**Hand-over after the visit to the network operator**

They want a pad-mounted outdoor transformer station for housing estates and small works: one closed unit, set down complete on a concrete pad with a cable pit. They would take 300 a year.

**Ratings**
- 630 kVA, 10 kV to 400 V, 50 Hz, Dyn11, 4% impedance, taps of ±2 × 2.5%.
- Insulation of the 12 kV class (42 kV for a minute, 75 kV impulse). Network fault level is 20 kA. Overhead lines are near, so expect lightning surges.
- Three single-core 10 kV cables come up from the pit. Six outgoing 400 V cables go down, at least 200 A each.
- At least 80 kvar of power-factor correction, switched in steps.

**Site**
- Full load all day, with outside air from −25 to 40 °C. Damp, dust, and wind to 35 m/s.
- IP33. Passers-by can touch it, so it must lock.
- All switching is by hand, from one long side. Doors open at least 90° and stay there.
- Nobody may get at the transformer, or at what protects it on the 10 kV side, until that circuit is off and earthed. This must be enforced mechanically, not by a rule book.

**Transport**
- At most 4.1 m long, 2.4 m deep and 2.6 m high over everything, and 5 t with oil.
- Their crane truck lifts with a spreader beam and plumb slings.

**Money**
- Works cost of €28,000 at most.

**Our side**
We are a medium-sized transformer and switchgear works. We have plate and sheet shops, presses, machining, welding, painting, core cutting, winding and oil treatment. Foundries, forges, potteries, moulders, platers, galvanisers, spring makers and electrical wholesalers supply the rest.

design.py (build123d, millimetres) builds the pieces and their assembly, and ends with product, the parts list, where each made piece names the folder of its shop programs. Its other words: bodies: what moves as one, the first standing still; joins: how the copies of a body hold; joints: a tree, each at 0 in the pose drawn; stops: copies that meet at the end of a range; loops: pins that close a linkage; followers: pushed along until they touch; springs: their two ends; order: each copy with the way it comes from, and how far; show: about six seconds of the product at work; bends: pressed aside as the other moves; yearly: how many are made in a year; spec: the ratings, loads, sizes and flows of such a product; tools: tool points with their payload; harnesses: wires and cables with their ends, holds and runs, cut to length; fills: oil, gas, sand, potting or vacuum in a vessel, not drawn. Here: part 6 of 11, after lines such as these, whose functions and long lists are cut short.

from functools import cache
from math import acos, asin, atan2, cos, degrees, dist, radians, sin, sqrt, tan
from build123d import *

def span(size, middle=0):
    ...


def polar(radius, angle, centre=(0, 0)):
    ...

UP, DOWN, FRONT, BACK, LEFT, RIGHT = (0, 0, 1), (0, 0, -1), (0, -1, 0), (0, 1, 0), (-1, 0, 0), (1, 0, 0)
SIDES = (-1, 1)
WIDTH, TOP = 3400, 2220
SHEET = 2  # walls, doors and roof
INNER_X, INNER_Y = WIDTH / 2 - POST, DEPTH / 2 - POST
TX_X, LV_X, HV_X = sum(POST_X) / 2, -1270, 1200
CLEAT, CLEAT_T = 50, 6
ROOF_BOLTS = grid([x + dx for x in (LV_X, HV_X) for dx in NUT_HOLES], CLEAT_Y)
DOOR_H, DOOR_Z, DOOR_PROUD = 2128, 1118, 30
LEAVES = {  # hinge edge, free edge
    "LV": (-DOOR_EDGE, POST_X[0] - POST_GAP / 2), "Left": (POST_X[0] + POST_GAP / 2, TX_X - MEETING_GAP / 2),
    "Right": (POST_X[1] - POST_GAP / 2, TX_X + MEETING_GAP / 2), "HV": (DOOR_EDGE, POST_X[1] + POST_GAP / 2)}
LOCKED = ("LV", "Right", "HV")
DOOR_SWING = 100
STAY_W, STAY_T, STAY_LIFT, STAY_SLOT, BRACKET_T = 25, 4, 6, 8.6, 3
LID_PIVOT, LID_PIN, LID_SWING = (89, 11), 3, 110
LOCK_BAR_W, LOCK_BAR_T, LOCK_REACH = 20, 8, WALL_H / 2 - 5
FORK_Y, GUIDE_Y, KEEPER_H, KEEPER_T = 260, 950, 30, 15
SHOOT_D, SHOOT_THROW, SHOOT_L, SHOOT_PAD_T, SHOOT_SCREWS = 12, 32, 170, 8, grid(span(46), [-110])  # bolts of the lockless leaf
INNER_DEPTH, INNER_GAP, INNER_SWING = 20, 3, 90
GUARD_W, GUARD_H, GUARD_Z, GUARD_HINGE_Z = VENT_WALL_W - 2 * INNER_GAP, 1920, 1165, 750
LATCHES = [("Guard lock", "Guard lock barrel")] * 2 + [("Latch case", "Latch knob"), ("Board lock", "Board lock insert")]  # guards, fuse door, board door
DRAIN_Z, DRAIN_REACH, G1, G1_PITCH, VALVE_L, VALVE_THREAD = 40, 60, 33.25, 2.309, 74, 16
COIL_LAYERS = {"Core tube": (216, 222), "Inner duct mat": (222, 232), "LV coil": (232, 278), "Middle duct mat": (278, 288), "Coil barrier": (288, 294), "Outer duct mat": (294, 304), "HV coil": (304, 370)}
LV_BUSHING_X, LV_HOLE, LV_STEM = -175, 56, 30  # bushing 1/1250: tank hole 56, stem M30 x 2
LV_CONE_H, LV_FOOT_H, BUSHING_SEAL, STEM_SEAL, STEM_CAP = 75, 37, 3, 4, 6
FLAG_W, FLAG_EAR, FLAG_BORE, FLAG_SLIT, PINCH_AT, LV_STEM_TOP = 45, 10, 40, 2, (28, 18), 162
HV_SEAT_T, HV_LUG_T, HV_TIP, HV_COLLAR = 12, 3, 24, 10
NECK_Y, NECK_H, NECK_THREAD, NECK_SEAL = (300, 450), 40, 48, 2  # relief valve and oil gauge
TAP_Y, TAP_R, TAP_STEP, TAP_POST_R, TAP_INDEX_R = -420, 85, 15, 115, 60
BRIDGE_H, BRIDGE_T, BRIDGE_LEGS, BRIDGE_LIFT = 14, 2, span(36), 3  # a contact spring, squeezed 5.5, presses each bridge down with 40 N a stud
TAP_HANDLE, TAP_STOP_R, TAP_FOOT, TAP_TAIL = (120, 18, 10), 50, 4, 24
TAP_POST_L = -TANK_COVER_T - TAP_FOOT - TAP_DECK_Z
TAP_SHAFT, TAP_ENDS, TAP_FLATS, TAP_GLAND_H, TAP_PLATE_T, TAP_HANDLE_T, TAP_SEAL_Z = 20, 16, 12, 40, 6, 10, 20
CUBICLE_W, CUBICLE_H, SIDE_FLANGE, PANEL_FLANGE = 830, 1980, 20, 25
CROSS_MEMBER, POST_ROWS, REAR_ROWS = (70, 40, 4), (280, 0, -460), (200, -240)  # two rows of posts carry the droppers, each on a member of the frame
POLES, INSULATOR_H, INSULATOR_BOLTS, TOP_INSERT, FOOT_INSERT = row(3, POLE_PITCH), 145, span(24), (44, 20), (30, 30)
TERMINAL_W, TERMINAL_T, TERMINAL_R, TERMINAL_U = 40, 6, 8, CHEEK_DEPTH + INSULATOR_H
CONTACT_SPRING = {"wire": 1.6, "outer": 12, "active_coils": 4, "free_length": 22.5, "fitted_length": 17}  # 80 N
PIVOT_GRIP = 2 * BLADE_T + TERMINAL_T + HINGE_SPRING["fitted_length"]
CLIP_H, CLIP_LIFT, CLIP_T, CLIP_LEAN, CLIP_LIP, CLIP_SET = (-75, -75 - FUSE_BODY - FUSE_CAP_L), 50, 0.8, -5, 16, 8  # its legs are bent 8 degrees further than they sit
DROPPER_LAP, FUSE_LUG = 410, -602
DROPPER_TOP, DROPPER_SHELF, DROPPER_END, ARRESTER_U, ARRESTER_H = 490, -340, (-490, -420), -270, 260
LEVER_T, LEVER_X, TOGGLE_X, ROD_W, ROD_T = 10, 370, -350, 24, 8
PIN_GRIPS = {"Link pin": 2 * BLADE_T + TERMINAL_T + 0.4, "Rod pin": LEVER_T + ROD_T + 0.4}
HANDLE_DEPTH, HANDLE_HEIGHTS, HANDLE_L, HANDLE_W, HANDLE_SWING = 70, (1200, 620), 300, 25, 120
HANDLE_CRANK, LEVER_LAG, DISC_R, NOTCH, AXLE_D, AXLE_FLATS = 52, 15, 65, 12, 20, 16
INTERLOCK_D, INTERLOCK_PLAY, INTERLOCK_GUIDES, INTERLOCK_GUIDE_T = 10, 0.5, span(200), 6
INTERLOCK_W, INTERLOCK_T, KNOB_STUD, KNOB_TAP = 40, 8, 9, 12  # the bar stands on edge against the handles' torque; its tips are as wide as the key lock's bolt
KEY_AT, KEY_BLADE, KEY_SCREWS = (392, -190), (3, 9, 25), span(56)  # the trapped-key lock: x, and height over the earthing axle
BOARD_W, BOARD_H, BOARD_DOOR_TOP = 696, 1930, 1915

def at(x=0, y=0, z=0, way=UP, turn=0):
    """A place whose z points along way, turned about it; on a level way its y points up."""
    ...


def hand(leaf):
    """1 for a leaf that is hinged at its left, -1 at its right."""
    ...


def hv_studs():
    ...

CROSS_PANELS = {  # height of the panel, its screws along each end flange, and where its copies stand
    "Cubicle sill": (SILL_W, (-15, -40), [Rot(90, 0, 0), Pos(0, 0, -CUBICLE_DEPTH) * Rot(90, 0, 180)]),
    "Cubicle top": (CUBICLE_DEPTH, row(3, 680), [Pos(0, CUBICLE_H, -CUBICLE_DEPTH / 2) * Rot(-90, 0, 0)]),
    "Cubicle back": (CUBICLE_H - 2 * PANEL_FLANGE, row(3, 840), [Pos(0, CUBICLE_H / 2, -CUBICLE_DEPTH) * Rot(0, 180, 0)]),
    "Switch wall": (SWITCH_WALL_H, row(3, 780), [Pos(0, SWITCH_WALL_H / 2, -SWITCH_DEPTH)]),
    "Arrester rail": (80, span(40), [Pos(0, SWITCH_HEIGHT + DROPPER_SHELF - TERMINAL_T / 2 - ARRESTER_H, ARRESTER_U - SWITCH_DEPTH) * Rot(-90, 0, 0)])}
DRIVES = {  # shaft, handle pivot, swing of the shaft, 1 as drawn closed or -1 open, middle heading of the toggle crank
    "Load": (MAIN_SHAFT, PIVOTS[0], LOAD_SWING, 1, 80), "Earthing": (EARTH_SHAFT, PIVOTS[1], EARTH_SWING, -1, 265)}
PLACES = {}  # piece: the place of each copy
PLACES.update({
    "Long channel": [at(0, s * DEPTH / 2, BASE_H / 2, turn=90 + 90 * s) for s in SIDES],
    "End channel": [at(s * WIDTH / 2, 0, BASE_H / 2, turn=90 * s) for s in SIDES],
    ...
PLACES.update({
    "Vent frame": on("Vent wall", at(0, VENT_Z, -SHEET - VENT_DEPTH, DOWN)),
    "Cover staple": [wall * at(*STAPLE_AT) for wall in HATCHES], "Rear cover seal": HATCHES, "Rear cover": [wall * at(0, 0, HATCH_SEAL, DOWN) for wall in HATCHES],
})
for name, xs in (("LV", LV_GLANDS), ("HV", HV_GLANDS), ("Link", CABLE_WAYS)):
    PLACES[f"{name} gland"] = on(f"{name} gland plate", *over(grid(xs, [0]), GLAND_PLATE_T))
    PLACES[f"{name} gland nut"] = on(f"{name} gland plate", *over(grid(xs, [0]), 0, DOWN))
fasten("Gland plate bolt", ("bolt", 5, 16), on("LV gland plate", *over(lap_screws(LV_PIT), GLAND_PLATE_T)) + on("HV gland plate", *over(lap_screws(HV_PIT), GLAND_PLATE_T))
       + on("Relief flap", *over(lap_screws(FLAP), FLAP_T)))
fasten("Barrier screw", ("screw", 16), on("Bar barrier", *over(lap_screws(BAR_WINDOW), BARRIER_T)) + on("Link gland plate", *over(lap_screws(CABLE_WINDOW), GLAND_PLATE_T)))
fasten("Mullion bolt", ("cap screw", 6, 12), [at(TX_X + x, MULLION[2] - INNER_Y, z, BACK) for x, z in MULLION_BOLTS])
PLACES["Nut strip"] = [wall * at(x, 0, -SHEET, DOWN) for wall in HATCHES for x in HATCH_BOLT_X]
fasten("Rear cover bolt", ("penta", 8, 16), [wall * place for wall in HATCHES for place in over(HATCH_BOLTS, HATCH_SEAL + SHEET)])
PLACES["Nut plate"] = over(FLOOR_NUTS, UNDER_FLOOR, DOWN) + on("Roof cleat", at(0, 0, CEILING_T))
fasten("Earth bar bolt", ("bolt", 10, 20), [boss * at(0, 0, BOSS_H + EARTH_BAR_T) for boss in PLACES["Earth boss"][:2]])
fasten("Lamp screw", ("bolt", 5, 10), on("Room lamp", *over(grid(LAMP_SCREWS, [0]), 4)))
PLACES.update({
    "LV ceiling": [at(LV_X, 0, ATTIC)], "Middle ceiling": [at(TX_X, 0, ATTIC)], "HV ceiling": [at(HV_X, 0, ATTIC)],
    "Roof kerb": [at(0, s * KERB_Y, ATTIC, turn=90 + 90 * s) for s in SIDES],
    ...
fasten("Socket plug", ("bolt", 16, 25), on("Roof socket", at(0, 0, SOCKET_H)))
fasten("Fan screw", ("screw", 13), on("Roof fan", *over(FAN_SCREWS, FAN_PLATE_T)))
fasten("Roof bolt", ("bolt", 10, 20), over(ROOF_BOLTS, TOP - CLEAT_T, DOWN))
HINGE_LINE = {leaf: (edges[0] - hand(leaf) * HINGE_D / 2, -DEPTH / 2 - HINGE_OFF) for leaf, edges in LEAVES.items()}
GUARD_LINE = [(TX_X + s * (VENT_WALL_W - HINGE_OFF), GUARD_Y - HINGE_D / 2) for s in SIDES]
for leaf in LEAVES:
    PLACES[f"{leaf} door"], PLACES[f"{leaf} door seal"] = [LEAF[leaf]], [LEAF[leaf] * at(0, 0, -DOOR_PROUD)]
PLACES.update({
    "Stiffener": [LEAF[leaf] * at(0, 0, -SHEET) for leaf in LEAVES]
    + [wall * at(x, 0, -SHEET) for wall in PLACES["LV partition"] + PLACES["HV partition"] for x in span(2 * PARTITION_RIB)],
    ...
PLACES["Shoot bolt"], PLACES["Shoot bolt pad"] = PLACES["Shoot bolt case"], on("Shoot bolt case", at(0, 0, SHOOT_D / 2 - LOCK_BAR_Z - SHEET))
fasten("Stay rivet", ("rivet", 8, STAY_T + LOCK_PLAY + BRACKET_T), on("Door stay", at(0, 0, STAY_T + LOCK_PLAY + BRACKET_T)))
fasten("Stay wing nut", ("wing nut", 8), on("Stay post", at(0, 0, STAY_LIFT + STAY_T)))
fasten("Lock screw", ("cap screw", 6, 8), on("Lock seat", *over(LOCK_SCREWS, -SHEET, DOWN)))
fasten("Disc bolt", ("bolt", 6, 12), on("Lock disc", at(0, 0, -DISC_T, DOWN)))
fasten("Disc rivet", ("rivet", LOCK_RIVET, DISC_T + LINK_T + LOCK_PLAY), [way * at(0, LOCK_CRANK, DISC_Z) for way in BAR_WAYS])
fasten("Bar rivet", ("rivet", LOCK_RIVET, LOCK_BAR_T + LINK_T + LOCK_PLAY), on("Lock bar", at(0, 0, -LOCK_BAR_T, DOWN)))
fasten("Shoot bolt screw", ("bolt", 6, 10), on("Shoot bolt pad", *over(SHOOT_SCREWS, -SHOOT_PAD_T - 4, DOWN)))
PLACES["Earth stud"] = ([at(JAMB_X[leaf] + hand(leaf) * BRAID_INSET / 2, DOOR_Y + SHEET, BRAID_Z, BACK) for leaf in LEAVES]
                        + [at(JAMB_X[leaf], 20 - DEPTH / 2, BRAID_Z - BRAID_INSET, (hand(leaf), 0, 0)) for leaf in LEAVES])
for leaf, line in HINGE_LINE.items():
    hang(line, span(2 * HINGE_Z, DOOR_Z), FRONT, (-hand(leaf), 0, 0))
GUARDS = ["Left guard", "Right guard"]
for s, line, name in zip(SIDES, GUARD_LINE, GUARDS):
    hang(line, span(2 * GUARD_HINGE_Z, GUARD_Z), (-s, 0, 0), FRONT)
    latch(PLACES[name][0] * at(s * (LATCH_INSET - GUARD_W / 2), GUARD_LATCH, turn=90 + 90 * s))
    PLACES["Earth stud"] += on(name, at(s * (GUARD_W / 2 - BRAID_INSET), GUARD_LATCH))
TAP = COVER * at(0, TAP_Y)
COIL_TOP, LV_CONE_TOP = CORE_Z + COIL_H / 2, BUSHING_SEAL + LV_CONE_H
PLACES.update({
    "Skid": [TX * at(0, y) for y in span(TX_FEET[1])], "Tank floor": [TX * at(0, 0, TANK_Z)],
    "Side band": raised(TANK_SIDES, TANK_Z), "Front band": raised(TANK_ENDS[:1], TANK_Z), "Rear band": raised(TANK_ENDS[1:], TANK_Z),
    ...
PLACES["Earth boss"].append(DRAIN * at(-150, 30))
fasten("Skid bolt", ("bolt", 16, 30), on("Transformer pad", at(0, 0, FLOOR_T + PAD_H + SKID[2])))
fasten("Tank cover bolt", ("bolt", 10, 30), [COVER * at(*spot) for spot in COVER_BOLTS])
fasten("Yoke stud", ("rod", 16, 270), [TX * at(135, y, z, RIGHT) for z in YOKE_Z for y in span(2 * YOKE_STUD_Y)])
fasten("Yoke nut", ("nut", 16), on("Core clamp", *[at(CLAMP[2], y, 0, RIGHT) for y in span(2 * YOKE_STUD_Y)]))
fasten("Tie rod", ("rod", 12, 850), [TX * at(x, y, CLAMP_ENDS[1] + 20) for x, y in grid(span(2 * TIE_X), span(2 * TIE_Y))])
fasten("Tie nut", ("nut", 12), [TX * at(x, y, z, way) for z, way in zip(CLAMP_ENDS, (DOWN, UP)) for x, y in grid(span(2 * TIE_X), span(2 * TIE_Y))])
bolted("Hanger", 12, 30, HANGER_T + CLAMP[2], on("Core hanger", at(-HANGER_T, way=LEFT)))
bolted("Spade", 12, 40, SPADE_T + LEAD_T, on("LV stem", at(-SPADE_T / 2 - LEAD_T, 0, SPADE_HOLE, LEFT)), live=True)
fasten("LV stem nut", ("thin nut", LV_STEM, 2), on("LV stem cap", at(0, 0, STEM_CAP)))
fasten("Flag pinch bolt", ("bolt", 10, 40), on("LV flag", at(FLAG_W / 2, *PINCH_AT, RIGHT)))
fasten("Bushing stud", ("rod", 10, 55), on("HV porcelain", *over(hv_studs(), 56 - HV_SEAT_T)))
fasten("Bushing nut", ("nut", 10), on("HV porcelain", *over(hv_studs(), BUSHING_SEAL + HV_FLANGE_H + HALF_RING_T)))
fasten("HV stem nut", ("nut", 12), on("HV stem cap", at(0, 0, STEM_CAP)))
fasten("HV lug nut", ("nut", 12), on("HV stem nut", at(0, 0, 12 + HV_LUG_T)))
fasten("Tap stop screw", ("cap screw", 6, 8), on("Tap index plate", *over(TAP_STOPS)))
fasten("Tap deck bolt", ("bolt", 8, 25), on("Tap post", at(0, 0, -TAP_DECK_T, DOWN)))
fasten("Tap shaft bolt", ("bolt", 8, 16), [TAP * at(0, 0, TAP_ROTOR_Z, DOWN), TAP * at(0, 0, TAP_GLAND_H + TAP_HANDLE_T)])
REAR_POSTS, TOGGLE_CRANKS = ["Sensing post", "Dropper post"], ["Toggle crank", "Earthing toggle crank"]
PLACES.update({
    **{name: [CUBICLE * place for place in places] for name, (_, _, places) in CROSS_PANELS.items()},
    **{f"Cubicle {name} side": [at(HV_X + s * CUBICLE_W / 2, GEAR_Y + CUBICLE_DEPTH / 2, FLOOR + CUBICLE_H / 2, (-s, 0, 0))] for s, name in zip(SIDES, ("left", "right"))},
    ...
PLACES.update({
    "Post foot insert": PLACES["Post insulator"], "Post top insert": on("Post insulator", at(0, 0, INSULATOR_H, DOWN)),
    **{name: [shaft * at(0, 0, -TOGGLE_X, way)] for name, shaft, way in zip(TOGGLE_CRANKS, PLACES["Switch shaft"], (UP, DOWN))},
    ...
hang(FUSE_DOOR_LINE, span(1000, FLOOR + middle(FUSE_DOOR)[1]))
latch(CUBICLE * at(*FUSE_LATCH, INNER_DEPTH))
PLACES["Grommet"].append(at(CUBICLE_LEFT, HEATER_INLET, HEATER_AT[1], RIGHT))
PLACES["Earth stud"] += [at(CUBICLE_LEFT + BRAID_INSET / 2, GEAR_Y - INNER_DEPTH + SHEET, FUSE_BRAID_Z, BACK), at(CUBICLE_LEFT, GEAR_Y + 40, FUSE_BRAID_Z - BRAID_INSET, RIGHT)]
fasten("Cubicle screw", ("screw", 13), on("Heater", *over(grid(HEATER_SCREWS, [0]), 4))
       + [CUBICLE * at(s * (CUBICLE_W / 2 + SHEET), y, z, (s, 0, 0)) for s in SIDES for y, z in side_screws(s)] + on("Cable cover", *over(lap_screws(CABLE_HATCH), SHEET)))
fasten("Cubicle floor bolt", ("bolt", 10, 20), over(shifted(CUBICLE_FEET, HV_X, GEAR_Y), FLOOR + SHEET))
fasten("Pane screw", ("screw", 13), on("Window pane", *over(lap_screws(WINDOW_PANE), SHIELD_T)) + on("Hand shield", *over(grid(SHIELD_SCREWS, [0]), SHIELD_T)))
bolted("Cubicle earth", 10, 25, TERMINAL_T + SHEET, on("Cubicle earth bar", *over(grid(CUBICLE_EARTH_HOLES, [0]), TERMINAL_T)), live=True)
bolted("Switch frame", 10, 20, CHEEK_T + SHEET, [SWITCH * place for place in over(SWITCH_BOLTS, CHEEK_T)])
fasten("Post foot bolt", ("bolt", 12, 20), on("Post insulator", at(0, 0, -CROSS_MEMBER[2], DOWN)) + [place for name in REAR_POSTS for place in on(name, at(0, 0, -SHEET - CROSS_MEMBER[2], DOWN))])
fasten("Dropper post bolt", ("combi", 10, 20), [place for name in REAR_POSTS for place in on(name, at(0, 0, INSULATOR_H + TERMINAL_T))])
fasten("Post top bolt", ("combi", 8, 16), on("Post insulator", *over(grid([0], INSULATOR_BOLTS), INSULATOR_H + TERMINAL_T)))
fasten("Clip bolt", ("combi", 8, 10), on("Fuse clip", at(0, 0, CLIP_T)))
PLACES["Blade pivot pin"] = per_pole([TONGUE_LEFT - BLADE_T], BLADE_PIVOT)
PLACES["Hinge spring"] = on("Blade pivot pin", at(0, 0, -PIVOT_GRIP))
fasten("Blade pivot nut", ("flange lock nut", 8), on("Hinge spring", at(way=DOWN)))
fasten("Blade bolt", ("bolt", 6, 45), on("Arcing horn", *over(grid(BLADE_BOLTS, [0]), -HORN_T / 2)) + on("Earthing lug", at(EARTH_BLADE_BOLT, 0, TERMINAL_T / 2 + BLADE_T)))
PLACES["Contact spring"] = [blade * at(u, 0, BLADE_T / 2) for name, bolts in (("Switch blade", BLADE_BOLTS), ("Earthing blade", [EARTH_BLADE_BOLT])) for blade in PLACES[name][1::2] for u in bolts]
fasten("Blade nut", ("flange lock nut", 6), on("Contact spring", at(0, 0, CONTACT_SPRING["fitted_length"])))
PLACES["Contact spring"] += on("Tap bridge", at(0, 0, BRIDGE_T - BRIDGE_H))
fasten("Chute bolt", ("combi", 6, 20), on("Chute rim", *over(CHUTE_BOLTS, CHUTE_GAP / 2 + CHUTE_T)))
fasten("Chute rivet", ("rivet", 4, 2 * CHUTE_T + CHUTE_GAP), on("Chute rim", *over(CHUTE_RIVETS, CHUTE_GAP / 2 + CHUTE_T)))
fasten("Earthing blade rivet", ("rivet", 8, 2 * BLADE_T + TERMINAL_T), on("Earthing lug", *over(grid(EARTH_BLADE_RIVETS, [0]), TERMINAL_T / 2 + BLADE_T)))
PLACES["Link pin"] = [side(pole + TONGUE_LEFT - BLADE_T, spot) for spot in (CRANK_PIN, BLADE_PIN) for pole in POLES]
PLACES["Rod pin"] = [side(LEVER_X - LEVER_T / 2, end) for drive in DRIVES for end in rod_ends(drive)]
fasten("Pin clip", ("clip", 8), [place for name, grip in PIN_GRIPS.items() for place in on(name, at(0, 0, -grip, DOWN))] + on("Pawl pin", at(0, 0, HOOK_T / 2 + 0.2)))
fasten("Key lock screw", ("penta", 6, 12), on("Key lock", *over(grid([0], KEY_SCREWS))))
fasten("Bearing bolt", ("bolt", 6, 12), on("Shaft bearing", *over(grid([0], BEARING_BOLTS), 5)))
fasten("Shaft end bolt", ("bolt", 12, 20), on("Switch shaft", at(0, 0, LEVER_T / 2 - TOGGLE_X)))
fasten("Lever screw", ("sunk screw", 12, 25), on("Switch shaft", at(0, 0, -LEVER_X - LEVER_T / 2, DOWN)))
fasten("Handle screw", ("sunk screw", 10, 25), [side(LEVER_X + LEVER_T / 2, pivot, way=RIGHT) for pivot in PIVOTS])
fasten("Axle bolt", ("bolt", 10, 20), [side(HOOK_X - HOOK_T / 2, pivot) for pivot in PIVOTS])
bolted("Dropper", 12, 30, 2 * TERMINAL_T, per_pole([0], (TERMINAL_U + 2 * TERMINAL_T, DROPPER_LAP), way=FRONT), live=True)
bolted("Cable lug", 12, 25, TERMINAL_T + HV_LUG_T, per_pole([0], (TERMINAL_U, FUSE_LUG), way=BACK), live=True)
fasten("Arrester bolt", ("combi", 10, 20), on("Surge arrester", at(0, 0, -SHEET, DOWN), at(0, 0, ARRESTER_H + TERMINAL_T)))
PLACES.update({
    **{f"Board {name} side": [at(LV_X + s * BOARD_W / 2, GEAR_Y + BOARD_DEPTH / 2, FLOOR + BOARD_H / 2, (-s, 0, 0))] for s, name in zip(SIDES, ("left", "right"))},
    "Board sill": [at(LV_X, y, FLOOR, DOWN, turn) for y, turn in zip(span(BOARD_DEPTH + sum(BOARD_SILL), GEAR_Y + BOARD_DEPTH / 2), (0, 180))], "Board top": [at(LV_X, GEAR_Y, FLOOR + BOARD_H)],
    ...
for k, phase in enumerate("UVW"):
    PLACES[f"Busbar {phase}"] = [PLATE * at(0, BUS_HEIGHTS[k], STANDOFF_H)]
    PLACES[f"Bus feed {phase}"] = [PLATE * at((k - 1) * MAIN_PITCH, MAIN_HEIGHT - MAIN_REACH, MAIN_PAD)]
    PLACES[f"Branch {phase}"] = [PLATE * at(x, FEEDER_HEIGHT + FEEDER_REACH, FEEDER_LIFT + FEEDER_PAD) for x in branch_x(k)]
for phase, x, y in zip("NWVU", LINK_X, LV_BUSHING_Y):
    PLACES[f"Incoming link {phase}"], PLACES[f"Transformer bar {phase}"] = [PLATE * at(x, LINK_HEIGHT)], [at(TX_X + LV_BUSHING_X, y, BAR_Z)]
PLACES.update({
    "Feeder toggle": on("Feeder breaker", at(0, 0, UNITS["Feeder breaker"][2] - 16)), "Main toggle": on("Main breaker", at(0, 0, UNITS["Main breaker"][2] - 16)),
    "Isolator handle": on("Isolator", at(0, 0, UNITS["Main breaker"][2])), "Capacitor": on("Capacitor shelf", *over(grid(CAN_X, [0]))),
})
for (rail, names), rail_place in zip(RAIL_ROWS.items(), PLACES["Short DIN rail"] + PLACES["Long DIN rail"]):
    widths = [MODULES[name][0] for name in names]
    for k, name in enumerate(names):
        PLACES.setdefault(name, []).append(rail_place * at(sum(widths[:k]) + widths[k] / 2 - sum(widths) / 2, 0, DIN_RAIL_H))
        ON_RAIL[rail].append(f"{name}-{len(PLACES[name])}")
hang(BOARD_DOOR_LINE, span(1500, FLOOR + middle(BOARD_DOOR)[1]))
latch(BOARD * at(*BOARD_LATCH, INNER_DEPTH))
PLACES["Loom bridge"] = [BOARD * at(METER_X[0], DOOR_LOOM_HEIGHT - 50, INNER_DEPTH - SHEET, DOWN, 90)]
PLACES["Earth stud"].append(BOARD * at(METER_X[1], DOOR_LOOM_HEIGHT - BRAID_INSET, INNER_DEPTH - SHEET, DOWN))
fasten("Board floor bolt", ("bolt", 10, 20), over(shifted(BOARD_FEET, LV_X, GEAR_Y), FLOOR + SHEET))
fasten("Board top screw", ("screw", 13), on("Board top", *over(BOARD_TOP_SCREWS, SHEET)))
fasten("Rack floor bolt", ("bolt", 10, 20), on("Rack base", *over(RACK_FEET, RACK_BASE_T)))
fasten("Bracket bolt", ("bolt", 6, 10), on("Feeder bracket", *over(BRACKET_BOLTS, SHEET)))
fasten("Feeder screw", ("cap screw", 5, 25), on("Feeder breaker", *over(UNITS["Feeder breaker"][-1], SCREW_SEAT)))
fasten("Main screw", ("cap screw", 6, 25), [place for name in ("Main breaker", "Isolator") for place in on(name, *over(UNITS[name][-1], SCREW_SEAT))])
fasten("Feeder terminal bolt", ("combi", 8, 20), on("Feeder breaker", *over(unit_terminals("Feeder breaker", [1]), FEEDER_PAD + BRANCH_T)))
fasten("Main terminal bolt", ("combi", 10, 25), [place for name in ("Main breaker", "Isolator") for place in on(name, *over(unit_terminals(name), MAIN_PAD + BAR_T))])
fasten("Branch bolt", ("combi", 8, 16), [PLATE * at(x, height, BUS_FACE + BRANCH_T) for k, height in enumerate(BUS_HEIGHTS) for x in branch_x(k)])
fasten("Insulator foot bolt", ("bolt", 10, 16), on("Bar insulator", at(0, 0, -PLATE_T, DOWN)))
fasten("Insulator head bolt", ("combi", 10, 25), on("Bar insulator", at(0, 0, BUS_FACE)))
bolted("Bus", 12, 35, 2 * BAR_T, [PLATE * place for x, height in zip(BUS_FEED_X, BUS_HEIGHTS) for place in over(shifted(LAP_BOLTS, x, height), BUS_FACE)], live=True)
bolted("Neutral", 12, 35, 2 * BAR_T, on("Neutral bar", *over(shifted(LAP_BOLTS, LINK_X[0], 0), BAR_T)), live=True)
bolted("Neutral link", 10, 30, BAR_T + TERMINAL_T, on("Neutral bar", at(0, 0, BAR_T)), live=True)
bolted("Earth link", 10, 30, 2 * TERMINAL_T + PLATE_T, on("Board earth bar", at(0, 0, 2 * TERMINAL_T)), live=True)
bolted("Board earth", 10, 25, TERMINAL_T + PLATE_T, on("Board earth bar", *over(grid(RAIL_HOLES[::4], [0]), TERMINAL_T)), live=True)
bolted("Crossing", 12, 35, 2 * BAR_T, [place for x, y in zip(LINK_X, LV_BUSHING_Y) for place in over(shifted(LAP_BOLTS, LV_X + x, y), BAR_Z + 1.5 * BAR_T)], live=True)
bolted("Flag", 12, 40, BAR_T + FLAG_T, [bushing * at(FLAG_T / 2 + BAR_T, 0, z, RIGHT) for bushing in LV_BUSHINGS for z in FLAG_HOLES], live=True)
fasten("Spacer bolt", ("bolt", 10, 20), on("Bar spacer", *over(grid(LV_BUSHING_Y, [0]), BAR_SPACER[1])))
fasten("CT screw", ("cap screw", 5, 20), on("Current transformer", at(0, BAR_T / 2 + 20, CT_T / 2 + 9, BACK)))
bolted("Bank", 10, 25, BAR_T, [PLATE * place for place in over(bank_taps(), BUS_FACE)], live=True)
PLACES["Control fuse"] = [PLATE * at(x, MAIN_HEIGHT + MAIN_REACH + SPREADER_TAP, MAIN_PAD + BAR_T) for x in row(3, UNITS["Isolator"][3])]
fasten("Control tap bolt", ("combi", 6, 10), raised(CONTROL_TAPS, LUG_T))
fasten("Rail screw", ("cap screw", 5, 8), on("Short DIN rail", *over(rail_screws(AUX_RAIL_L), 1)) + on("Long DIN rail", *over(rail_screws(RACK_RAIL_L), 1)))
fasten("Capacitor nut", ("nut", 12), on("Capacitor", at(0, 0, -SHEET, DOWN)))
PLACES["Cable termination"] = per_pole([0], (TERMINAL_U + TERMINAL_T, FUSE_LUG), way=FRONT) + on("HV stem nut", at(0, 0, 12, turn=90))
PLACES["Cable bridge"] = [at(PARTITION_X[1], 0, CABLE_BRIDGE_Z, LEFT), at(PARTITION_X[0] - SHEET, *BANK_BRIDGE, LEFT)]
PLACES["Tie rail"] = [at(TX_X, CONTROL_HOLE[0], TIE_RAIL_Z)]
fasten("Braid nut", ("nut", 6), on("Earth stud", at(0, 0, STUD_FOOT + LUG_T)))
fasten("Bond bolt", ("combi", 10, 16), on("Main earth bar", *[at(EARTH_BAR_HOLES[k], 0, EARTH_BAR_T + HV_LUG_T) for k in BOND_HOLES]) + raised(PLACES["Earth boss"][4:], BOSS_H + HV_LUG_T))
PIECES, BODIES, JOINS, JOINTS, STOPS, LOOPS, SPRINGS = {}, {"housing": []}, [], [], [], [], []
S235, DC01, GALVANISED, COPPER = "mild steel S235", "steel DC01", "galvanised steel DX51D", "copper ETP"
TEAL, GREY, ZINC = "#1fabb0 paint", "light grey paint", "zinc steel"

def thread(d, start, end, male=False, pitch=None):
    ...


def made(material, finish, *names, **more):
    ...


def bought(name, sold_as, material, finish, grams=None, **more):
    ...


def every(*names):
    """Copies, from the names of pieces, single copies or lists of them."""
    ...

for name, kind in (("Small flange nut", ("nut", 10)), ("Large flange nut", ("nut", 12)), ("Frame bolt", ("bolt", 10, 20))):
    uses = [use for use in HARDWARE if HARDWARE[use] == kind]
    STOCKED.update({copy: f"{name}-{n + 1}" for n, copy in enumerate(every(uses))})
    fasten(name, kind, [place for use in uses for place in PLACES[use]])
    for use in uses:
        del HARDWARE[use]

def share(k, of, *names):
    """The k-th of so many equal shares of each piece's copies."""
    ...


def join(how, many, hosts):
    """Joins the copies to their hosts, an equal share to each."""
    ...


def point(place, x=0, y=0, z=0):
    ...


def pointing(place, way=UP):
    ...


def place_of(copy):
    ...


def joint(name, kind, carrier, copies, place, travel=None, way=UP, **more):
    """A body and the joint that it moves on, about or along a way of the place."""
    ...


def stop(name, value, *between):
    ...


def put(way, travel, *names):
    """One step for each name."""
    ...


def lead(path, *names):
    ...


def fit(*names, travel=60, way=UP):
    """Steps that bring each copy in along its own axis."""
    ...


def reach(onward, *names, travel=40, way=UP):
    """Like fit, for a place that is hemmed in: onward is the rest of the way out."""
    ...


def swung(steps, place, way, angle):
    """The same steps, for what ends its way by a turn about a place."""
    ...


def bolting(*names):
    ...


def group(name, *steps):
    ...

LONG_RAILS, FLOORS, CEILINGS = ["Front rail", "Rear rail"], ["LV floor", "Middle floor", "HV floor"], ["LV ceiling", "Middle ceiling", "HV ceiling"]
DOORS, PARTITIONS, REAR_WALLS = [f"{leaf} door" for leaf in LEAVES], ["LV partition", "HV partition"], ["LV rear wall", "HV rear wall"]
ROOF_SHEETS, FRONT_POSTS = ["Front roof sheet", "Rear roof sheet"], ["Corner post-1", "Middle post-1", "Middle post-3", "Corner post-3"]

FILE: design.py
for many, hosts in (
        ("End channel", "Long channel-1"), ("End channel", "Long channel-2"), ("Bearer", "Long channel-1"), ("Bearer", "Long channel-2"), ("Lifting eye", "End channel"), ("Anchor lug", "End channel"),
        (["LV floor angle", "HV floor angle"], "End channel"), (["LV floor angle", "HV floor angle"], FLOORS[::2]), (["LV floor angle", "HV floor angle"], ["Bearer-1", "Bearer-2"]), ("Transformer pad", ["Bearer-3", "Bearer-4"]),
        (FLOORS, "Long channel-1"), (FLOORS, "Long channel-2"), (FLOORS[::2], "End channel"), (FLOORS[::2], ["Bearer-1", "Bearer-2"]), ("Bearer", "Middle floor"),
        ("Nut plate", ["LV floor", FLOORS[::2], CEILINGS[::2]]), (every("Earth boss")[:4], ["Middle floor", "Long channel-2"]),
        (["Corner post", "Middle post"], ["Long channel"] * 4), (["Corner post", "Middle post"], LONG_RAILS * 4), ("Corner post", "End channel"), ("Corner post", "End rail"),
        (["End rail", "Cross rail"], "Front rail"), (["End rail", "Cross rail"], "Rear rail"), ("Roof cleat", LONG_RAILS * 2),
        ("Plain wall", "Corner post"), ("Plain wall", "End channel"), ("Plain wall", "End rail"), ("Plain wall", ["Vent wall-1", "Vent wall-2"]),
        ("Vent wall", ["End channel", "Long channel-2", "Long channel-2"]), ("Vent wall", ["End rail", "Rear rail", "Rear rail"]), (["Vent wall-3", "Vent wall-4"], ["Middle post-2", "Middle post-4"]),
        (REAR_WALLS, ["Corner post-2", "Corner post-4"]), (REAR_WALLS, ["Middle post-2", "Middle post-4"]), (REAR_WALLS, "Rear rail"), (REAR_WALLS, "Long channel-2"), ("Nut strip", REAR_WALLS),
        ("Vent frame", "Vent wall"), ("Cover staple", REAR_WALLS),
        ("Middle post", PARTITIONS), (PARTITIONS, "Cross rail"), (share(0, 2, "Stiffener"), DOORS), (share(1, 2, "Stiffener"), PARTITIONS), ("Mullion foot", "Long channel-1"),
        ("Lock keeper", ["Front rail", "Long channel-1"]), ("Stay post", "Long channel-1"), (every("Earth stud")[:10], DOORS + FRONT_POSTS + GUARDS),
        (every("Hinge pin")[:12], FRONT_POSTS + FRONT_POSTS[1:3]), (every("Hinge socket")[:12], DOORS + GUARDS), ("Stay bracket", DOORS),
        *[(name, [f"{leaf} door" for leaf in LOCKED]) for name in ("Bar fork", "Bar guide")], (["Meeting strip", "Shoot bolt pad"], "Left door"),
        (CEILINGS, "Roof kerb-1"), (CEILINGS, "Roof kerb-2"), ("Rafter", ["LV ceiling", "Middle ceiling", "Middle ceiling", "HV ceiling", "HV ceiling"]),
        ("Fan box", "Middle ceiling"), ("Roof socket", ["Rafter-2", "Rafter-4"]), ("Roof socket", ROOF_SHEETS * 2), *[(["Rafter", "Gable"], name) for name in ROOF_SHEETS], ROOF_SHEETS):
    join("weld", many, hosts)
join("glue", [f"{door_name} seal" for door_name in DOORS], DOORS)
join("glue", "Rear cover seal", REAR_WALLS)


def hinges(k, name):
    """That part of the two hinges of the k-th door."""
    return every(name)[2 * k:2 * k + 2]


def earthed(number):
    """An earth stud and its nut."""
    return [f"Earth stud-{number}", f"Braid nut-{number}"]


def latch_unit(k):
    """Case and spindle of the k-th latch."""
    return [f"{name}-{LATCHES[:k + 1].count(LATCHES[k])}" for name in LATCHES[k]]


def latch_joint(k, door_name, **more):
    (case, knob), cam, bolt = latch_unit(k), f"Latch cam-{k + 1}", f"Latch bolt-{k + 1}"
    BODIES[door_name] += [case, f"Latch nut-{k + 1}"]
    joint(f"{door_name} latch", "hinge", door_name, [knob, cam, bolt], place_of(case), (0, 90), holds_by=[case, knob], **more)


def latch_steps(k):
    return put(FRONT, 70, latch_unit(k)) + put(BACK, 70, f"Latch nut-{k + 1}")


HANG_DOORS, INWARD, ALOFT, AJAR = [], (0, 85, 0), (0, 0, TOP), 3
for k, leaf in enumerate(LEAVES):
    name, stay, stud = f"{leaf} door", f"Door stay-{k + 1}", f"Stay post-{k + 1}"
    welded = [f"Stiffener-{k + 1}", f"Stay bracket-{k + 1}", f"Earth stud-{k + 1}"]
    if leaf in LOCKED:
        n = LOCKED.index(leaf)
        seat, lid, handle, disc, disc_bolt = share(n, 3, "Lock seat", "Lock cover", "Lock handle", "Lock disc", "Disc bolt")
        welded, fitted, first = welded + [share(n, 3, "Bar fork", "Bar guide")], [seat, share(n, 3, "Lock screw")], {f"{leaf} handle": 90}
    else:
        welded, fitted, first = welded + ["Meeting strip", "Shoot bolt pad"], ["Shoot bolt case", "Shoot bolt screw"], {"Right handle": 90, "Right door": DOOR_SWING, "upper shoot bolt": SHOOT_THROW, "lower shoot bolt": SHOOT_THROW}
    joint(name, "hinge", "housing", [name, f"{name} seal", hinges(k, "Hinge socket"), f"Stay rivet-{k + 1}", f"Braid nut-{k + 1}", welded, fitted], at(*HINGE_LINE[leaf], DOOR_Z), (0, DOOR_SWING), (0, 0, -hand(leaf)), after=first)
    joint(f"{leaf} stay", "hinge", name, stay, place_of(stay))
    LOOPS.append({"type": "slot", "between": [f"{leaf} stay", "housing"], "at": point(place_of(stud), z=STAY_LIFT + STAY_T / 2), "axis": list(UP), "along": pointing(place_of(stay), RIGHT)})
    stop(name, DOOR_SWING, stay, stud)
    steps = put(BACK, 100, name, *welded) + put((-hand(leaf), 0, 0), 40, hinges(k, "Hinge socket"))
    if leaf in LOCKED:
        joint(f"{leaf} lock cover", "hinge", name, lid, place_of(seat) * at(0, *LID_PIVOT), (0, LID_SWING), LEFT, holds_by="hand")
        joint(f"{leaf} handle", "hinge", name, [handle, disc, disc_bolt, share(n, 3, "Disc rivet")], place_of(handle), (0, 90), DOWN, holds_by=[seat, handle])
        stop(f"{leaf} handle", 90, handle, seat)
        for m, end in enumerate(("upper", "lower")):
            link, bar, rivet = share(2 * n + m, 6, "Lock link", "Lock bar", "Bar rivet")
            joint(f"{leaf} {end} link", "hinge", f"{leaf} handle", link, place_of(link))
            joint(f"{leaf} {end} bar", "slide", name, [bar, rivet], place_of(bar), None, LEFT)
            LOOPS.append({"between": [f"{leaf} {end} link", f"{leaf} {end} bar"], "at": point(place_of(bar)), "axis": list(FRONT)})
        steps += (put(FRONT, 90, [seat, lid, handle]) + fit(share(n, 3, "Lock screw"))
                  + group(f"{leaf} lock crank", put(BACK, 30, disc, share(n, 3, "Lock link"), share(n, 3, "Disc rivet")))
                  + put(BACK, 60, f"@{leaf} lock crank", disc_bolt))
    else:
        for m, end in enumerate(("upper", "lower")):
            case, bolt = share(m, 2, "Shoot bolt case", "Shoot bolt")
            joint(f"{end} shoot bolt", "slide", name, bolt, place_of(bolt), (0, SHOOT_THROW), FRONT, holds_by=[case, bolt])
            for value in (0, SHOOT_THROW):
                stop(f"{end} shoot bolt", value, bolt, case)
    seal, off_pins = put(BACK, 200, f"{name} seal"), [(0, 0, 26), (0, -400, 0)]
    if leaf in LOCKED:
        HANG_DOORS += group(name, steps, put(BACK, 100, stay), fit(f"Stay rivet-{k + 1}"), seal) + lead(off_pins, f"@{name}")
    else:  # hung ajar, so that its meeting strip passes the lintel
        HANG_DOORS += (lead(off_pins, stay) + group(name, steps, seal) + swung(lead(off_pins, f"@{name}"), at(*HINGE_LINE[leaf]), (0, 0, -hand(leaf)), AJAR)
                       + reach([INWARD, ALOFT], f"Stay rivet-{k + 1}"))
HANG_DOORS += (reach([INWARD, ALOFT], "Lock bar", travel=LOCK_REACH - GUIDE_Y + 2, way=LEFT) + lead([INWARD, ALOFT], *[share(m, 2, "Shoot bolt case", "Shoot bolt") for m in range(2)])
               + reach([INWARD, ALOFT], "Shoot bolt screw", "Bar rivet", "Stay wing nut", every("Braid nut")[:8], travel=25))

# The order of access: load switch open, earthing switch shut, and only then the fuse door, or the key that opens a guard
HV_OPEN = {"HV handle": 90, "HV door": DOOR_SWING}
ISOLATED = {**HV_OPEN, "Load handle": HANDLE_SWING}
RELEASED = {**ISOLATED, "interlock": NOTCH + INTERLOCK_PLAY}
EARTHED = {**RELEASED, "Earthing handle": HANDLE_SWING}
KEY_FREE = {**EARTHED, "key": 90, "key bolt": NOTCH}

HANG_GUARDS = []
for k, (s, name) in enumerate(zip(SIDES, GUARDS)):
    joint(name, "hinge", "housing", [name, hinges(4 + k, "Hinge socket"), earthed(9 + k)], at(*GUARD_LINE[k], GUARD_Z), (0, INNER_SWING), (0, 0, s),
          after={**KEY_FREE, "Right handle": 90, "Right door": DOOR_SWING, "upper shoot bolt": SHOOT_THROW, "lower shoot bolt": SHOOT_THROW, "Left door": DOOR_SWING, f"{name} latch": 90})
    latch_joint(k, name, after=KEY_FREE)
    HANG_GUARDS += (group(name, put(FRONT, 40, name, hinges(4 + k, "Hinge socket"), *earthed(9 + k)), latch_steps(k))
                    + swung(lead([(0, 0, 26), (0, 45, 0), ALOFT], f"@{name}"), at(*GUARD_LINE[k]), (0, 0, -s), AJAR))
HANG_GUARDS += (lead([(0, 40, 0), ALOFT], "Guard mullion")
                + reach([(0, 0, 60), (0, 40, 0), ALOFT], "Mullion bolt") + reach([ALOFT], every("Latch cam")[:2], way=DOWN) + reach([ALOFT], every("Latch bolt")[:2], "Room lamp", "Lamp screw", travel=CLEAT + 10))

WELD_HOUSING = (
    put(BACK, 200, "Long channel-1", "Bearer", "Long channel-2") + put(UP, 200, "LV floor angle", "HV floor angle") + fit("End channel", travel=200, way=FRONT) + fit("Lifting eye", "Transformer pad") + fit("Anchor lug", way=RIGHT)
    + group("LV floor", put(DOWN, 30, "LV floor", every("Nut plate")[:4])) + group("HV floor", put(DOWN, 30, "HV floor", every("Nut plate")[4:6]))
    + put(UP, 200, "@LV floor", "@HV floor", "Middle floor", "Corner post", "Middle post", "Stay post") + fit(every("Earth boss")[:4])
    + [step for k, name in enumerate(PARTITIONS) for step in group(name, fit(name, share(2 + k, 4, "Stiffener"), way=DOWN)) + put(UP, TOP, f"@{name}")]
    + put(UP, 200, "Tie rail", LONG_RAILS, "End rail", "Cross rail", "Roof cleat") + put(FRONT, 100, "Mullion foot", "Lock keeper", every("Hinge pin")[:12]) + fit(every("Earth stud")[4:8], "Cable bridge", travel=200))
for k, wall in enumerate(every("Vent wall")):
    out, inward = pointing(place_of(wall)), pointing(place_of(wall), DOWN)
    WELD_HOUSING += group(f"vent wall {k + 1}", put(inward, 80, wall, f"Vent frame-{k + 1}")) + put(out, 100, f"@vent wall {k + 1}")
for k, name in enumerate(REAR_WALLS):
    WELD_HOUSING += group(name, put(FRONT, 50, name, share(k, 2, "Nut strip")), put(BACK, 50, f"Cover staple-{k + 1}")) + put(BACK, 100, f"@{name}")
WELD_HOUSING += fit("Plain wall", travel=100)

FIT_OUT = [step for name in ("LV", "HV", "Link") for step in group(f"{name} glands", fit(f"{name} gland plate", f"{name} gland", f"{name} gland nut"))]
FIT_OUT += (put(UP, TOP, "@LV glands", "@HV glands", "Relief flap", "Main earth bar") + put(LEFT, 100, "@Link glands")
            + fit("Bar barrier", "Barrier screw", "Gland plate bolt", "Earth bar bolt", every("Grommet")[:4]))


def roof_bolt_steps(bolt, x, y):
    """From a rear hatch, under the ceiling, and round the LV board's top."""
    aside = LV_X + BOARD_W / 2 + 2 * SIDE_FLANGE - x
    detour = [(0, 50, -80), (aside, 0, 0), (0, 750, 0), (-aside, 0, 0)] if x < 0 and y < 0 else []
    return reach([*detour, (0, INNER_Y - 20 - y - sum(move[1] for move in detour), 0), (0, 0, -400), (0, 200, 0)], bolt, travel=30)


CLOSE_HOUSING = (
    group("roof", put(UP, 150, *CEILINGS, every("Nut plate")[6:], "Roof kerb", "Rafter", "Roof socket", *ROOF_SHEETS), fit("Gable", travel=100, way=LEFT), fit("Socket plug"), put(DOWN, 120, "Fan box", "Roof fan", "Fan screw"), fit("Fan grommet"))
    + HANG_DOORS + HANG_GUARDS + put(UP, 300, "@roof")
    + [step for bolt, spot in zip(every("Roof bolt"), ROOF_BOLTS) for step in roof_bolt_steps(bolt, *spot)]
    + put(BACK, 60, "Rear cover seal", "Rear cover", "Rear cover bolt"))


# ---- Transformer
TANK_GREY, PHASE_LINKS = "#7c8a92 paint", [f"Phase link {phase}" for phase in "WVU"]
made(S235, TANK_GREY, "Skid", "Tank floor", "Side band", "Front band", "Rear band", "Side rim", "End rim", "Gasket stop", "Long gasket stop", "Tank cover", "Lifting lug", "Filler neck",
     "Thermometer pocket", "Core hanger", "Tap gland", "Tap index plate", "Band rib", "Fin tie")
made("stainless steel 304", TANK_GREY, "Cover insert")
made(S235, TANK_GREY, "Bushing seat", threads=[thread(10, (x, y, 0), (x, y, -HV_SEAT_T)) for x, y in hv_studs()])
made(S235, TANK_GREY, "Drain nipple", threads=[thread(G1, DRAIN_REACH - 1, DRAIN_REACH - VALVE_THREAD + 3, True, G1_PITCH)])
made(S235, "steel", "Tap post stud", threads=[thread(8, TAP_FOOT + 2, TAP_FOOT + 15, True)])
made(DC01, TANK_GREY, "Side fin wall", "End fin wall")
made(S235, "red paint", "Core clamp", "Core foot", "Tap handle")
made(S235, ZINC, "Half ring")
made("stainless steel 304", "stainless steel", "Tap shaft")
made("rubber NBR", "black rubber", "Tank gasket", "Neck seal", "LV bushing seal", "LV stem seal", "HV bushing seal", "HV stem seal")
made("grain-oriented electrical steel", "steel", "Core yoke", "Outer limb", "Middle limb")
made("copper winding", "copper", "LV coil", "HV coil")
made("insulation winding", "#b98a4e plastic", "Core tube", "Coil barrier")
made("laminated pressboard", "#b98a4e plastic", "End ring")
made("pressboard", "#b98a4e plastic", "Clamp liner")
made("densified wood", "beech", "Pressure plank", "Foot pad", "Lead board", "Lead batten")
made(COPPER, "copper", "Phase lead", "Star lead", "Star bar", "Star riser", *PHASE_LINKS)
made(COPPER, "copper", "LV stem", threads=[thread(LV_STEM, LV_CONE_TOP + STEM_SEAL, LV_STEM_TOP, True, 2)])
made("brass C360", "brass", "LV flag", threads=[thread(LV_STEM, 0, FLAG_BORE - 4, pitch=2)])
made("brass C360", "brass", "LV stem cap", "HV stem", "HV stem collar", "HV stem cap", "Tap stud")
made("porcelain", "#5a2c1a plastic", "LV porcelain", "LV inner porcelain", "HV porcelain")
made("phenolic laminate", "#6b3f22 plastic", "Tap deck", "Tap rotor")
made("phenolic laminate", "#6b3f22 plastic", "Tap post", threads=[thread(8, 0, 20), thread(8, TAP_POST_L, TAP_POST_L - 20)])
made(COPPER, "silver", "Tap bridge")
for name in ("Inner duct mat", "Middle duct mat", "Outer duct mat"):
    bought(name, f"cooling duct mat, pressboard strips 10 x 5 on paper, for diameter {COIL_LAYERS[name][0]}", "pressboard", "#b98a4e plastic")
bought("Drain valve", "ball valve G1, female, lever, DN 25, for oil", "brass", "nickel", 420, threads=[thread(G1, s * VALVE_L / 2, s * (VALVE_L / 2 - VALVE_THREAD), pitch=G1_PITCH) for s in SIDES])
bought("Drain lever", "ball valve G1, female, lever, DN 25, for oil", "steel", "red paint", 120)
bought("Drain plug", "screw plug G1", "brass", "brass", threads=[thread(G1, 0, -14, True, G1_PITCH)])
bought("Relief valve", "pressure relief valve M48 x 2, 35 kPa", "aluminium", "red paint", 600, threads=[thread(NECK_THREAD, 0, -20, True, 2)])
bought("Oil gauge", "float oil level indicator M48 x 2 with filler cap", "aluminium", "aluminium", 800, threads=[thread(NECK_THREAD, 0, -20, True, 2)])
bought("Thermometer", "dial thermometer 80, 0 to 120 C, M16, two contacts 24 V 1 A: make at 60 C and at 95 C", "stainless steel", "stainless steel", 250, threads=[thread(16, 0, -14, True)])
bought("Index plunger", "index plunger M12 x 1.5, pin 6, travel 6", "steel", "blackened steel", 20, threads=[thread(12, 0, -TAP_HANDLE_T, True, 1.5)])
bought("Index pin", "index plunger M12 x 1.5, pin 6, travel 6", "steel", "black plastic", 15)
bought("Tap O ring", "ORING 16x2", "rubber NBR", "black rubber")

END_BANDS, COVER_FITTINGS = ["Front band", "Rear band"], ["Cover insert", "Lifting lug", "Filler neck", "Thermometer pocket", "Tap gland", "Bushing seat"]
for many, hosts in ((["Skid", "Side band", END_BANDS], "Tank floor"), ("Side band", "Front band"), ("Side band", "Rear band"), ("Side fin wall", "Side band"), ("End fin wall", END_BANDS),
                    ("Side fin wall", "End fin wall-1"), ("Side fin wall", "End fin wall-2"), ("Side rim", "Side fin wall"), ("End rim", "End fin wall"), ("Side rim", "End rim-1"), ("Side rim", "End rim-2"),
                    ("Band rib", "Side band"), ("Fin tie", "Side fin wall"), ("Long gasket stop", "Side rim"), ("Gasket stop", "End rim"), (["Drain nipple", "Earth boss-5"], "Front band"),
                    ([COVER_FITTINGS, "Core hanger", "Tap post stud"], "Tank cover"), ("Tap index plate", "Tap gland"), ("Phase lead", "LV coil"), ("Star lead", "LV coil")):
    join("weld", many, hosts)
join("solder", PHASE_LINKS, "Phase lead")  # brazed laps
join("solder", ["Star lead", "Star riser"], "Star bar")
join("solder", "HV stem collar", "HV stem")
for inner, outer in zip(COIL_LAYERS, list(COIL_LAYERS)[1:]):  # the resin-dotted paper bonds in the oven
    join("glue", outer, inner)
join("glue", "End ring", ["HV coil"] * 2)
join("glue", "Foot pad", "Core foot")
join("glue", "Pressure plank", "Core clamp")
join("glue", "Clamp liner", "Core clamp")
join("glue", "Lead board", "Core clamp-4")
for plank in every("Pressure plank")[1::2]:
    join("glue", "Lead batten", plank)
for yoke in every("Core yoke"):  # step-lapped and varnished
    join("glue", ["Outer limb", "Middle limb"], yoke)
join("press", "Tap stud", "Tap deck")

TAP_SPRINGS = every("Contact spring")[9:]
joint("tap switch", "hinge", "housing", ["Tap shaft", "Tap O ring", "Tap handle", "Index plunger", "Tap rotor", TAP_SPRINGS, "Tap shaft bolt"], TAP, span(4 * TAP_STEP),
      after={"index pin": 6}, holds_by=["Index pin-1", "Tap index plate-1"])
for screw, value in zip(every("Tap stop screw"), span(4 * TAP_STEP)):
    stop("tap switch", value, "Tap handle-1", screw)
for k, (contact, spring) in enumerate(zip(every("Tap bridge"), TAP_SPRINGS)):
    name = f"tap bridge {k + 1}"
    joint(name, "slide", "tap switch", contact, place_of(contact), (0, BRIDGE_LIFT))
    stop(name, 0, contact, f"Tap stud-{6 * k + 3}")
    stop(name, BRIDGE_LIFT, contact, "Tap rotor-1")
    SPRINGS.append({"copy": spring, "from": [name, point(place_of(spring))], "to": ["tap switch", point(place_of(spring), z=CONTACT_SPRING["fitted_length"])]})

joint("index pin", "slide", "tap switch", "Index pin", PLACES["Index pin"][0], (0, 6), holds_by=["Index plunger-1", "Index pin-1"])
joint("drain valve", "hinge", "housing", "Drain lever", PLACES["Drain lever"][0], (0, 90), FRONT, holds_by=["Drain valve-1", "Drain lever-1"])


def clamp_yoke(k):
    steps = []
    for n in (2 * k, 2 * k + 1):
        out = pointing(PLACES["Core clamp"][n], RIGHT)
        steps += group(f"clamp {n + 1}", put(out, 100, *share(n, 4, "Clamp liner", "Core clamp", "Pressure plank")))
        steps += put(UP if n == 2 else out, 300, f"@clamp {n + 1}")  # the LV leads stand beside the third
    return steps + fit(share(k, 2, "Yoke stud"), travel=300) + fit(share(k, 2, "Yoke nut"))


BUILD_TRANSFORMER = group(
    "transformer",
    put(UP, 200, "Skid", "Tank floor", "Side band", END_BANDS, "Side fin wall", "End fin wall", "Side rim", "End rim", "Gasket stop", "Long gasket stop"), fit("Band rib", "Fin tie", travel=300, way=BACK),
    fit("Drain nipple", "Earth boss-5", ["Drain valve", "Drain lever"], "Drain plug", "Tank gasket", travel=200),
    group(
        "active part",
        put(UP, 200, "Core foot", "Foot pad", "Core yoke-1", "Middle limb", "Outer limb"), clamp_yoke(0), put(UP, 800, share(0, 2, "End ring")),
        *[group(f"coil {k + 1}", put(UP, 500, *share(k, 3, *COIL_LAYERS)), put(UP, 100, share(k, 3, "Phase lead", "Star lead"))) + put(UP, 800, f"@coil {k + 1}") for k in range(3)],
        lead([(0, 0, 21), (0, 0, 400)], share(1, 2, "End ring")), put(UP, 300, "Core yoke-2"), clamp_yoke(1), put(RIGHT, 150, "Lead board", "Lead batten"), fit("Tie rod", travel=900), fit("Tie nut", travel=30),
        put(UP, 200, PHASE_LINKS), put(LEFT, 100, "Star riser", "Star bar"),
        group(
            "cover",
            put(UP, 200, "Tank cover", COVER_FITTINGS, "Tap index plate", "Tap stop screw", "Bushing stud"), put(DOWN, 100, "Core hanger", "Tap post stud"),
            put(UP, 200, share(0, 2, "LV bushing seal"), "LV porcelain", "HV bushing seal", "HV porcelain"), put(DOWN, 400, share(1, 2, "LV bushing seal"), "LV inner porcelain", "LV stem"),
            *[group(f"stem {k + 1}", put(DOWN, 40, *share(k, 3, "HV stem", "HV stem collar"))) + put(DOWN, 400, f"@stem {k + 1}") for k in range(3)],
            *[lead([(0, 0, 23), (s * 100, 0, 0), (0, 0, 300)], every("Half ring")[k::2]) for k, s in enumerate(SIDES)],
            *[lead([(0, 0, 17), (*polar(50, 45 + 90 * k), 0), (0, 0, 300)], every("Bushing nut")[k::4]) for k in range(4)],
            put(UP, 100, "LV stem seal", "LV stem cap", "LV stem nut", "LV flag", "HV stem seal", "HV stem cap", "HV stem nut"), fit("Flag pinch bolt"),
            group("tap rotor", put(DOWN, 30, "Tap rotor", TAP_SPRINGS, "Tap bridge"), put(UP, 60, "Tap shaft", "Tap O ring"), fit("Tap shaft bolt-1")), put(DOWN, 200, "@tap rotor", "Tap post"),
            group("tap deck", put(UP, 40, "Tap deck", "Tap stud")), put(DOWN, 150, "@tap deck", "Tap deck bolt"), put(UP, 100, "Tap handle", "Tap shaft bolt-2", ["Index plunger", "Index pin"])),
        put(UP, 400, "@cover"), *[reach([(0, s * 200, 0)], every("Hanger bolt")[k::3][:2] if k == 0 else every("Hanger bolt")[1:3], travel=32) for k, s in enumerate((1, -1))],
        fit("Hanger nut", travel=100), bolting("Spade")),
    put(UP, 1300, "@active part"), fit("Tank cover bolt"),
    put(UP, 200, "Neck seal", "Relief valve", "Oil gauge", "Thermometer"))
SET_TRANSFORMER = BUILD_TRANSFORMER + put(UP, TOP, "@transformer") + [step for k, s in enumerate(SIDES) for step in reach([(s * 220, 0, 0), ALOFT], share(k, 2, "Skid bolt"))]


# ---- HV cubicle
CUBICLE_SIDES, CHEEKS, CONTACTS = ["Cubicle left side", "Cubicle right side"], ["Left switch cheek", "Right switch cheek"], ["Fixed contact", "Hinge contact", "Fuse terminal"]
LEVERS, RODS, HANDLES = ([f"{drive} {part}" for drive in DRIVES] for part in ("lever", "rod", "handle"))
made(DC01, GREY, *CUBICLE_SIDES, "Cubicle front", "Cubicle jamb", "Fuse door")
made(GALVANISED, ZINC, *CROSS_PANELS, "Cable cover")
made("aluminium 5052-H32", "aluminium", "Relief flap")
made("PC", "clear", "Window pane")
made("GPO-3 laminate", "#a5281e plastic", "Hand shield")
made("G10 laminate", "#d9dcc0 plastic", "Push link")
made("acetal (POM)", "white plastic", "Chute cheek", "Chute rim")
made("cast epoxy", "#a5382a plastic", "Post insulator")
made("brass C360", "brass", "Post foot insert", "Post top insert", "Earthing spacer")
made("bronze CuSn12", "bronze", "Shaft bearing")
made(COPPER, "silver", *CONTACTS[:2], "Switch blade")
made(COPPER, "silver", "Fuse terminal", threads=[thread(d, (0, h - POST_ROWS[2], TERMINAL_T), (0, h - POST_ROWS[2], 0)) for d, h in ((8, CLIP_H[1]), (12, FUSE_LUG))])
made(COPPER, "copper", "Blade spacer", "Earthing blade", "Dropper bar", "Cubicle earth bar")
made("copper CuCr1Zr", "copper", "Arcing horn", "Arcing contact")
made("beryllium copper", "silver", "Fuse clip", "Arcing finger", flexible=True)
made(S235, GREY, *CHEEKS, "Switch cross member", "Spring anchor", "Shaft stop", "Axle tube", "Jamb liner", "Pawl pin", "Interlock guide", "Door tongue")
made(S235, ZINC, "Switch shaft", "Switch crank", "Earthing lug", *TOGGLE_CRANKS, "Toggle pin", *LEVERS, *RODS, *HANDLES, "Handle axle", "Door hook", "Door pawl", "Axle collar")
made(S235, ZINC, "Interlock bar", threads=[thread(5, (0, -INTERLOCK_W / 2, 0), (0, KNOB_TAP - INTERLOCK_W / 2, 0))])
made(S235, ZINC, "Interlock knob", threads=[thread(5, INTERLOCK_W / 2 - 1, INTERLOCK_W / 2 - KNOB_STUD, True)])
made("stainless steel 303", "stainless steel", *PIN_GRIPS)
made("stainless steel 303", "stainless steel", "Blade pivot pin", threads=[thread(8, -PIVOT_GRIP - 2, -PIVOT_GRIP - 11, True)])
made("spring steel", "steel", "Toggle spring")
made("spring steel", "blackened steel", "Contact spring", "Hinge spring", "Horn spring")
bought("Stop buffer", "polyurethane spring 63 x 17 x 32, 90 Shore A", "rubber PU", "#d9a520 rubber", 110)
bought("Blade anchor pin", "grooved pin with neck 4 x 16, DIN 1469", "stainless steel", "stainless steel")
bought("Horn anchor pin", "grooved pin with neck 4 x 12, DIN 1469", "stainless steel", "stainless steel")
bought("HV fuse", "full-range HV fuse link 12 kV 63 A 50 kA, body 292, caps 45", "porcelain", "#e8e2d4 plastic", 2600)
bought("Surge arrester", "zinc-oxide surge arrester 17 kV 5 kA, silicone housed", "silicone", "grey rubber", 1500, threads=[thread(10, 0, 20), thread(10, ARRESTER_H, ARRESTER_H - 20)])
for name, sold_as in zip(REAR_POSTS, ("capacitive voltage sensor 12 kV 20 pF, post type, 145 high, 4 kN", "post insulator 12 kV, 145 high, 4 kN")):
    bought(name, sold_as, "cast epoxy", "#a5382a plastic", 1200, threads=[thread(12, 0, 22), thread(10, INSULATOR_H, INSULATOR_H - 18)])
bought("Live indicator", "voltage presence indicator 72 x 72, three-phase, 12 kV", "PC V0", "black plastic", 120)
bought("Heater", "anti-condensation PTC heater 230 V 100 W with thermostat", "aluminium", "aluminium", 400)
bought("Handle knob", "knob 40 with stud M10", "bakelite", "red plastic", 55, threads=[thread(10, 0, -LEVER_T, True)])
bought("Handle brake", "disc spring DIN 2093 C 40", "spring steel", "blackened steel", 7, flexible=True)
KEY_LOCK = ["Key lock", "Key lock bolt", "Interlock key"]
for name, grams, more in zip(KEY_LOCK, (750, 50, 25), ({"threads": [thread(6, (0, y, -SHEET), (0, y, -14)) for y in KEY_SCREWS]}, {}, {})):
    bought(name, "trapped-key bolt lock with key, bolt 10, throw 12, key free with the bolt out", "brass", "nickel", grams, **more)

for many, hosts in (("Switch cross member", CHEEKS[0]), ("Switch cross member", CHEEKS[1]), (["Spring anchor", "Shaft stop"], CHEEKS[0]), ("Switch crank", "Switch shaft-1"), ("Earthing lug", "Switch shaft-2"),
                    ("Toggle pin", TOGGLE_CRANKS), (["Axle tube", "Pawl pin", "Interlock guide", "Jamb liner", "Cubicle front"], "Cubicle jamb"), (["Axle tube", "Pawl pin", "Interlock guide"], "Jamb liner"),
                    (["Door tongue", hinges(6, "Hinge socket"), "Earth stud-11"], "Fuse door"),
                    ([hinges(6, "Hinge pin"), "Earth stud-12"], CUBICLE_SIDES[0])):
    join("weld", many, hosts)
for name in ("Post foot insert", "Post top insert"):
    join("overmould", name, "Post insulator")
join("clamp", "Fuse clip", "HV fuse")
for name, hosts in (("Stop buffer", "Shaft stop"), ("Blade anchor pin", every("Switch blade")[::2]), ("Horn anchor pin", "Arcing horn")):
    join("press", name, hosts)
join("snap", "Live indicator", "Cubicle front")


def pins(*numbers):
    """Link pins and then rod pins, counted through, with their clips."""
    return [copies[n - 1] for copies in (every(*PIN_GRIPS), every("Pin clip")) for n in numbers]


def sprung(first, last):
    """Bolts, springs and nuts that press the twin blades onto their tongue."""
    return [every(name)[first:last] for name in ("Blade bolt", "Contact spring", "Blade nut")]
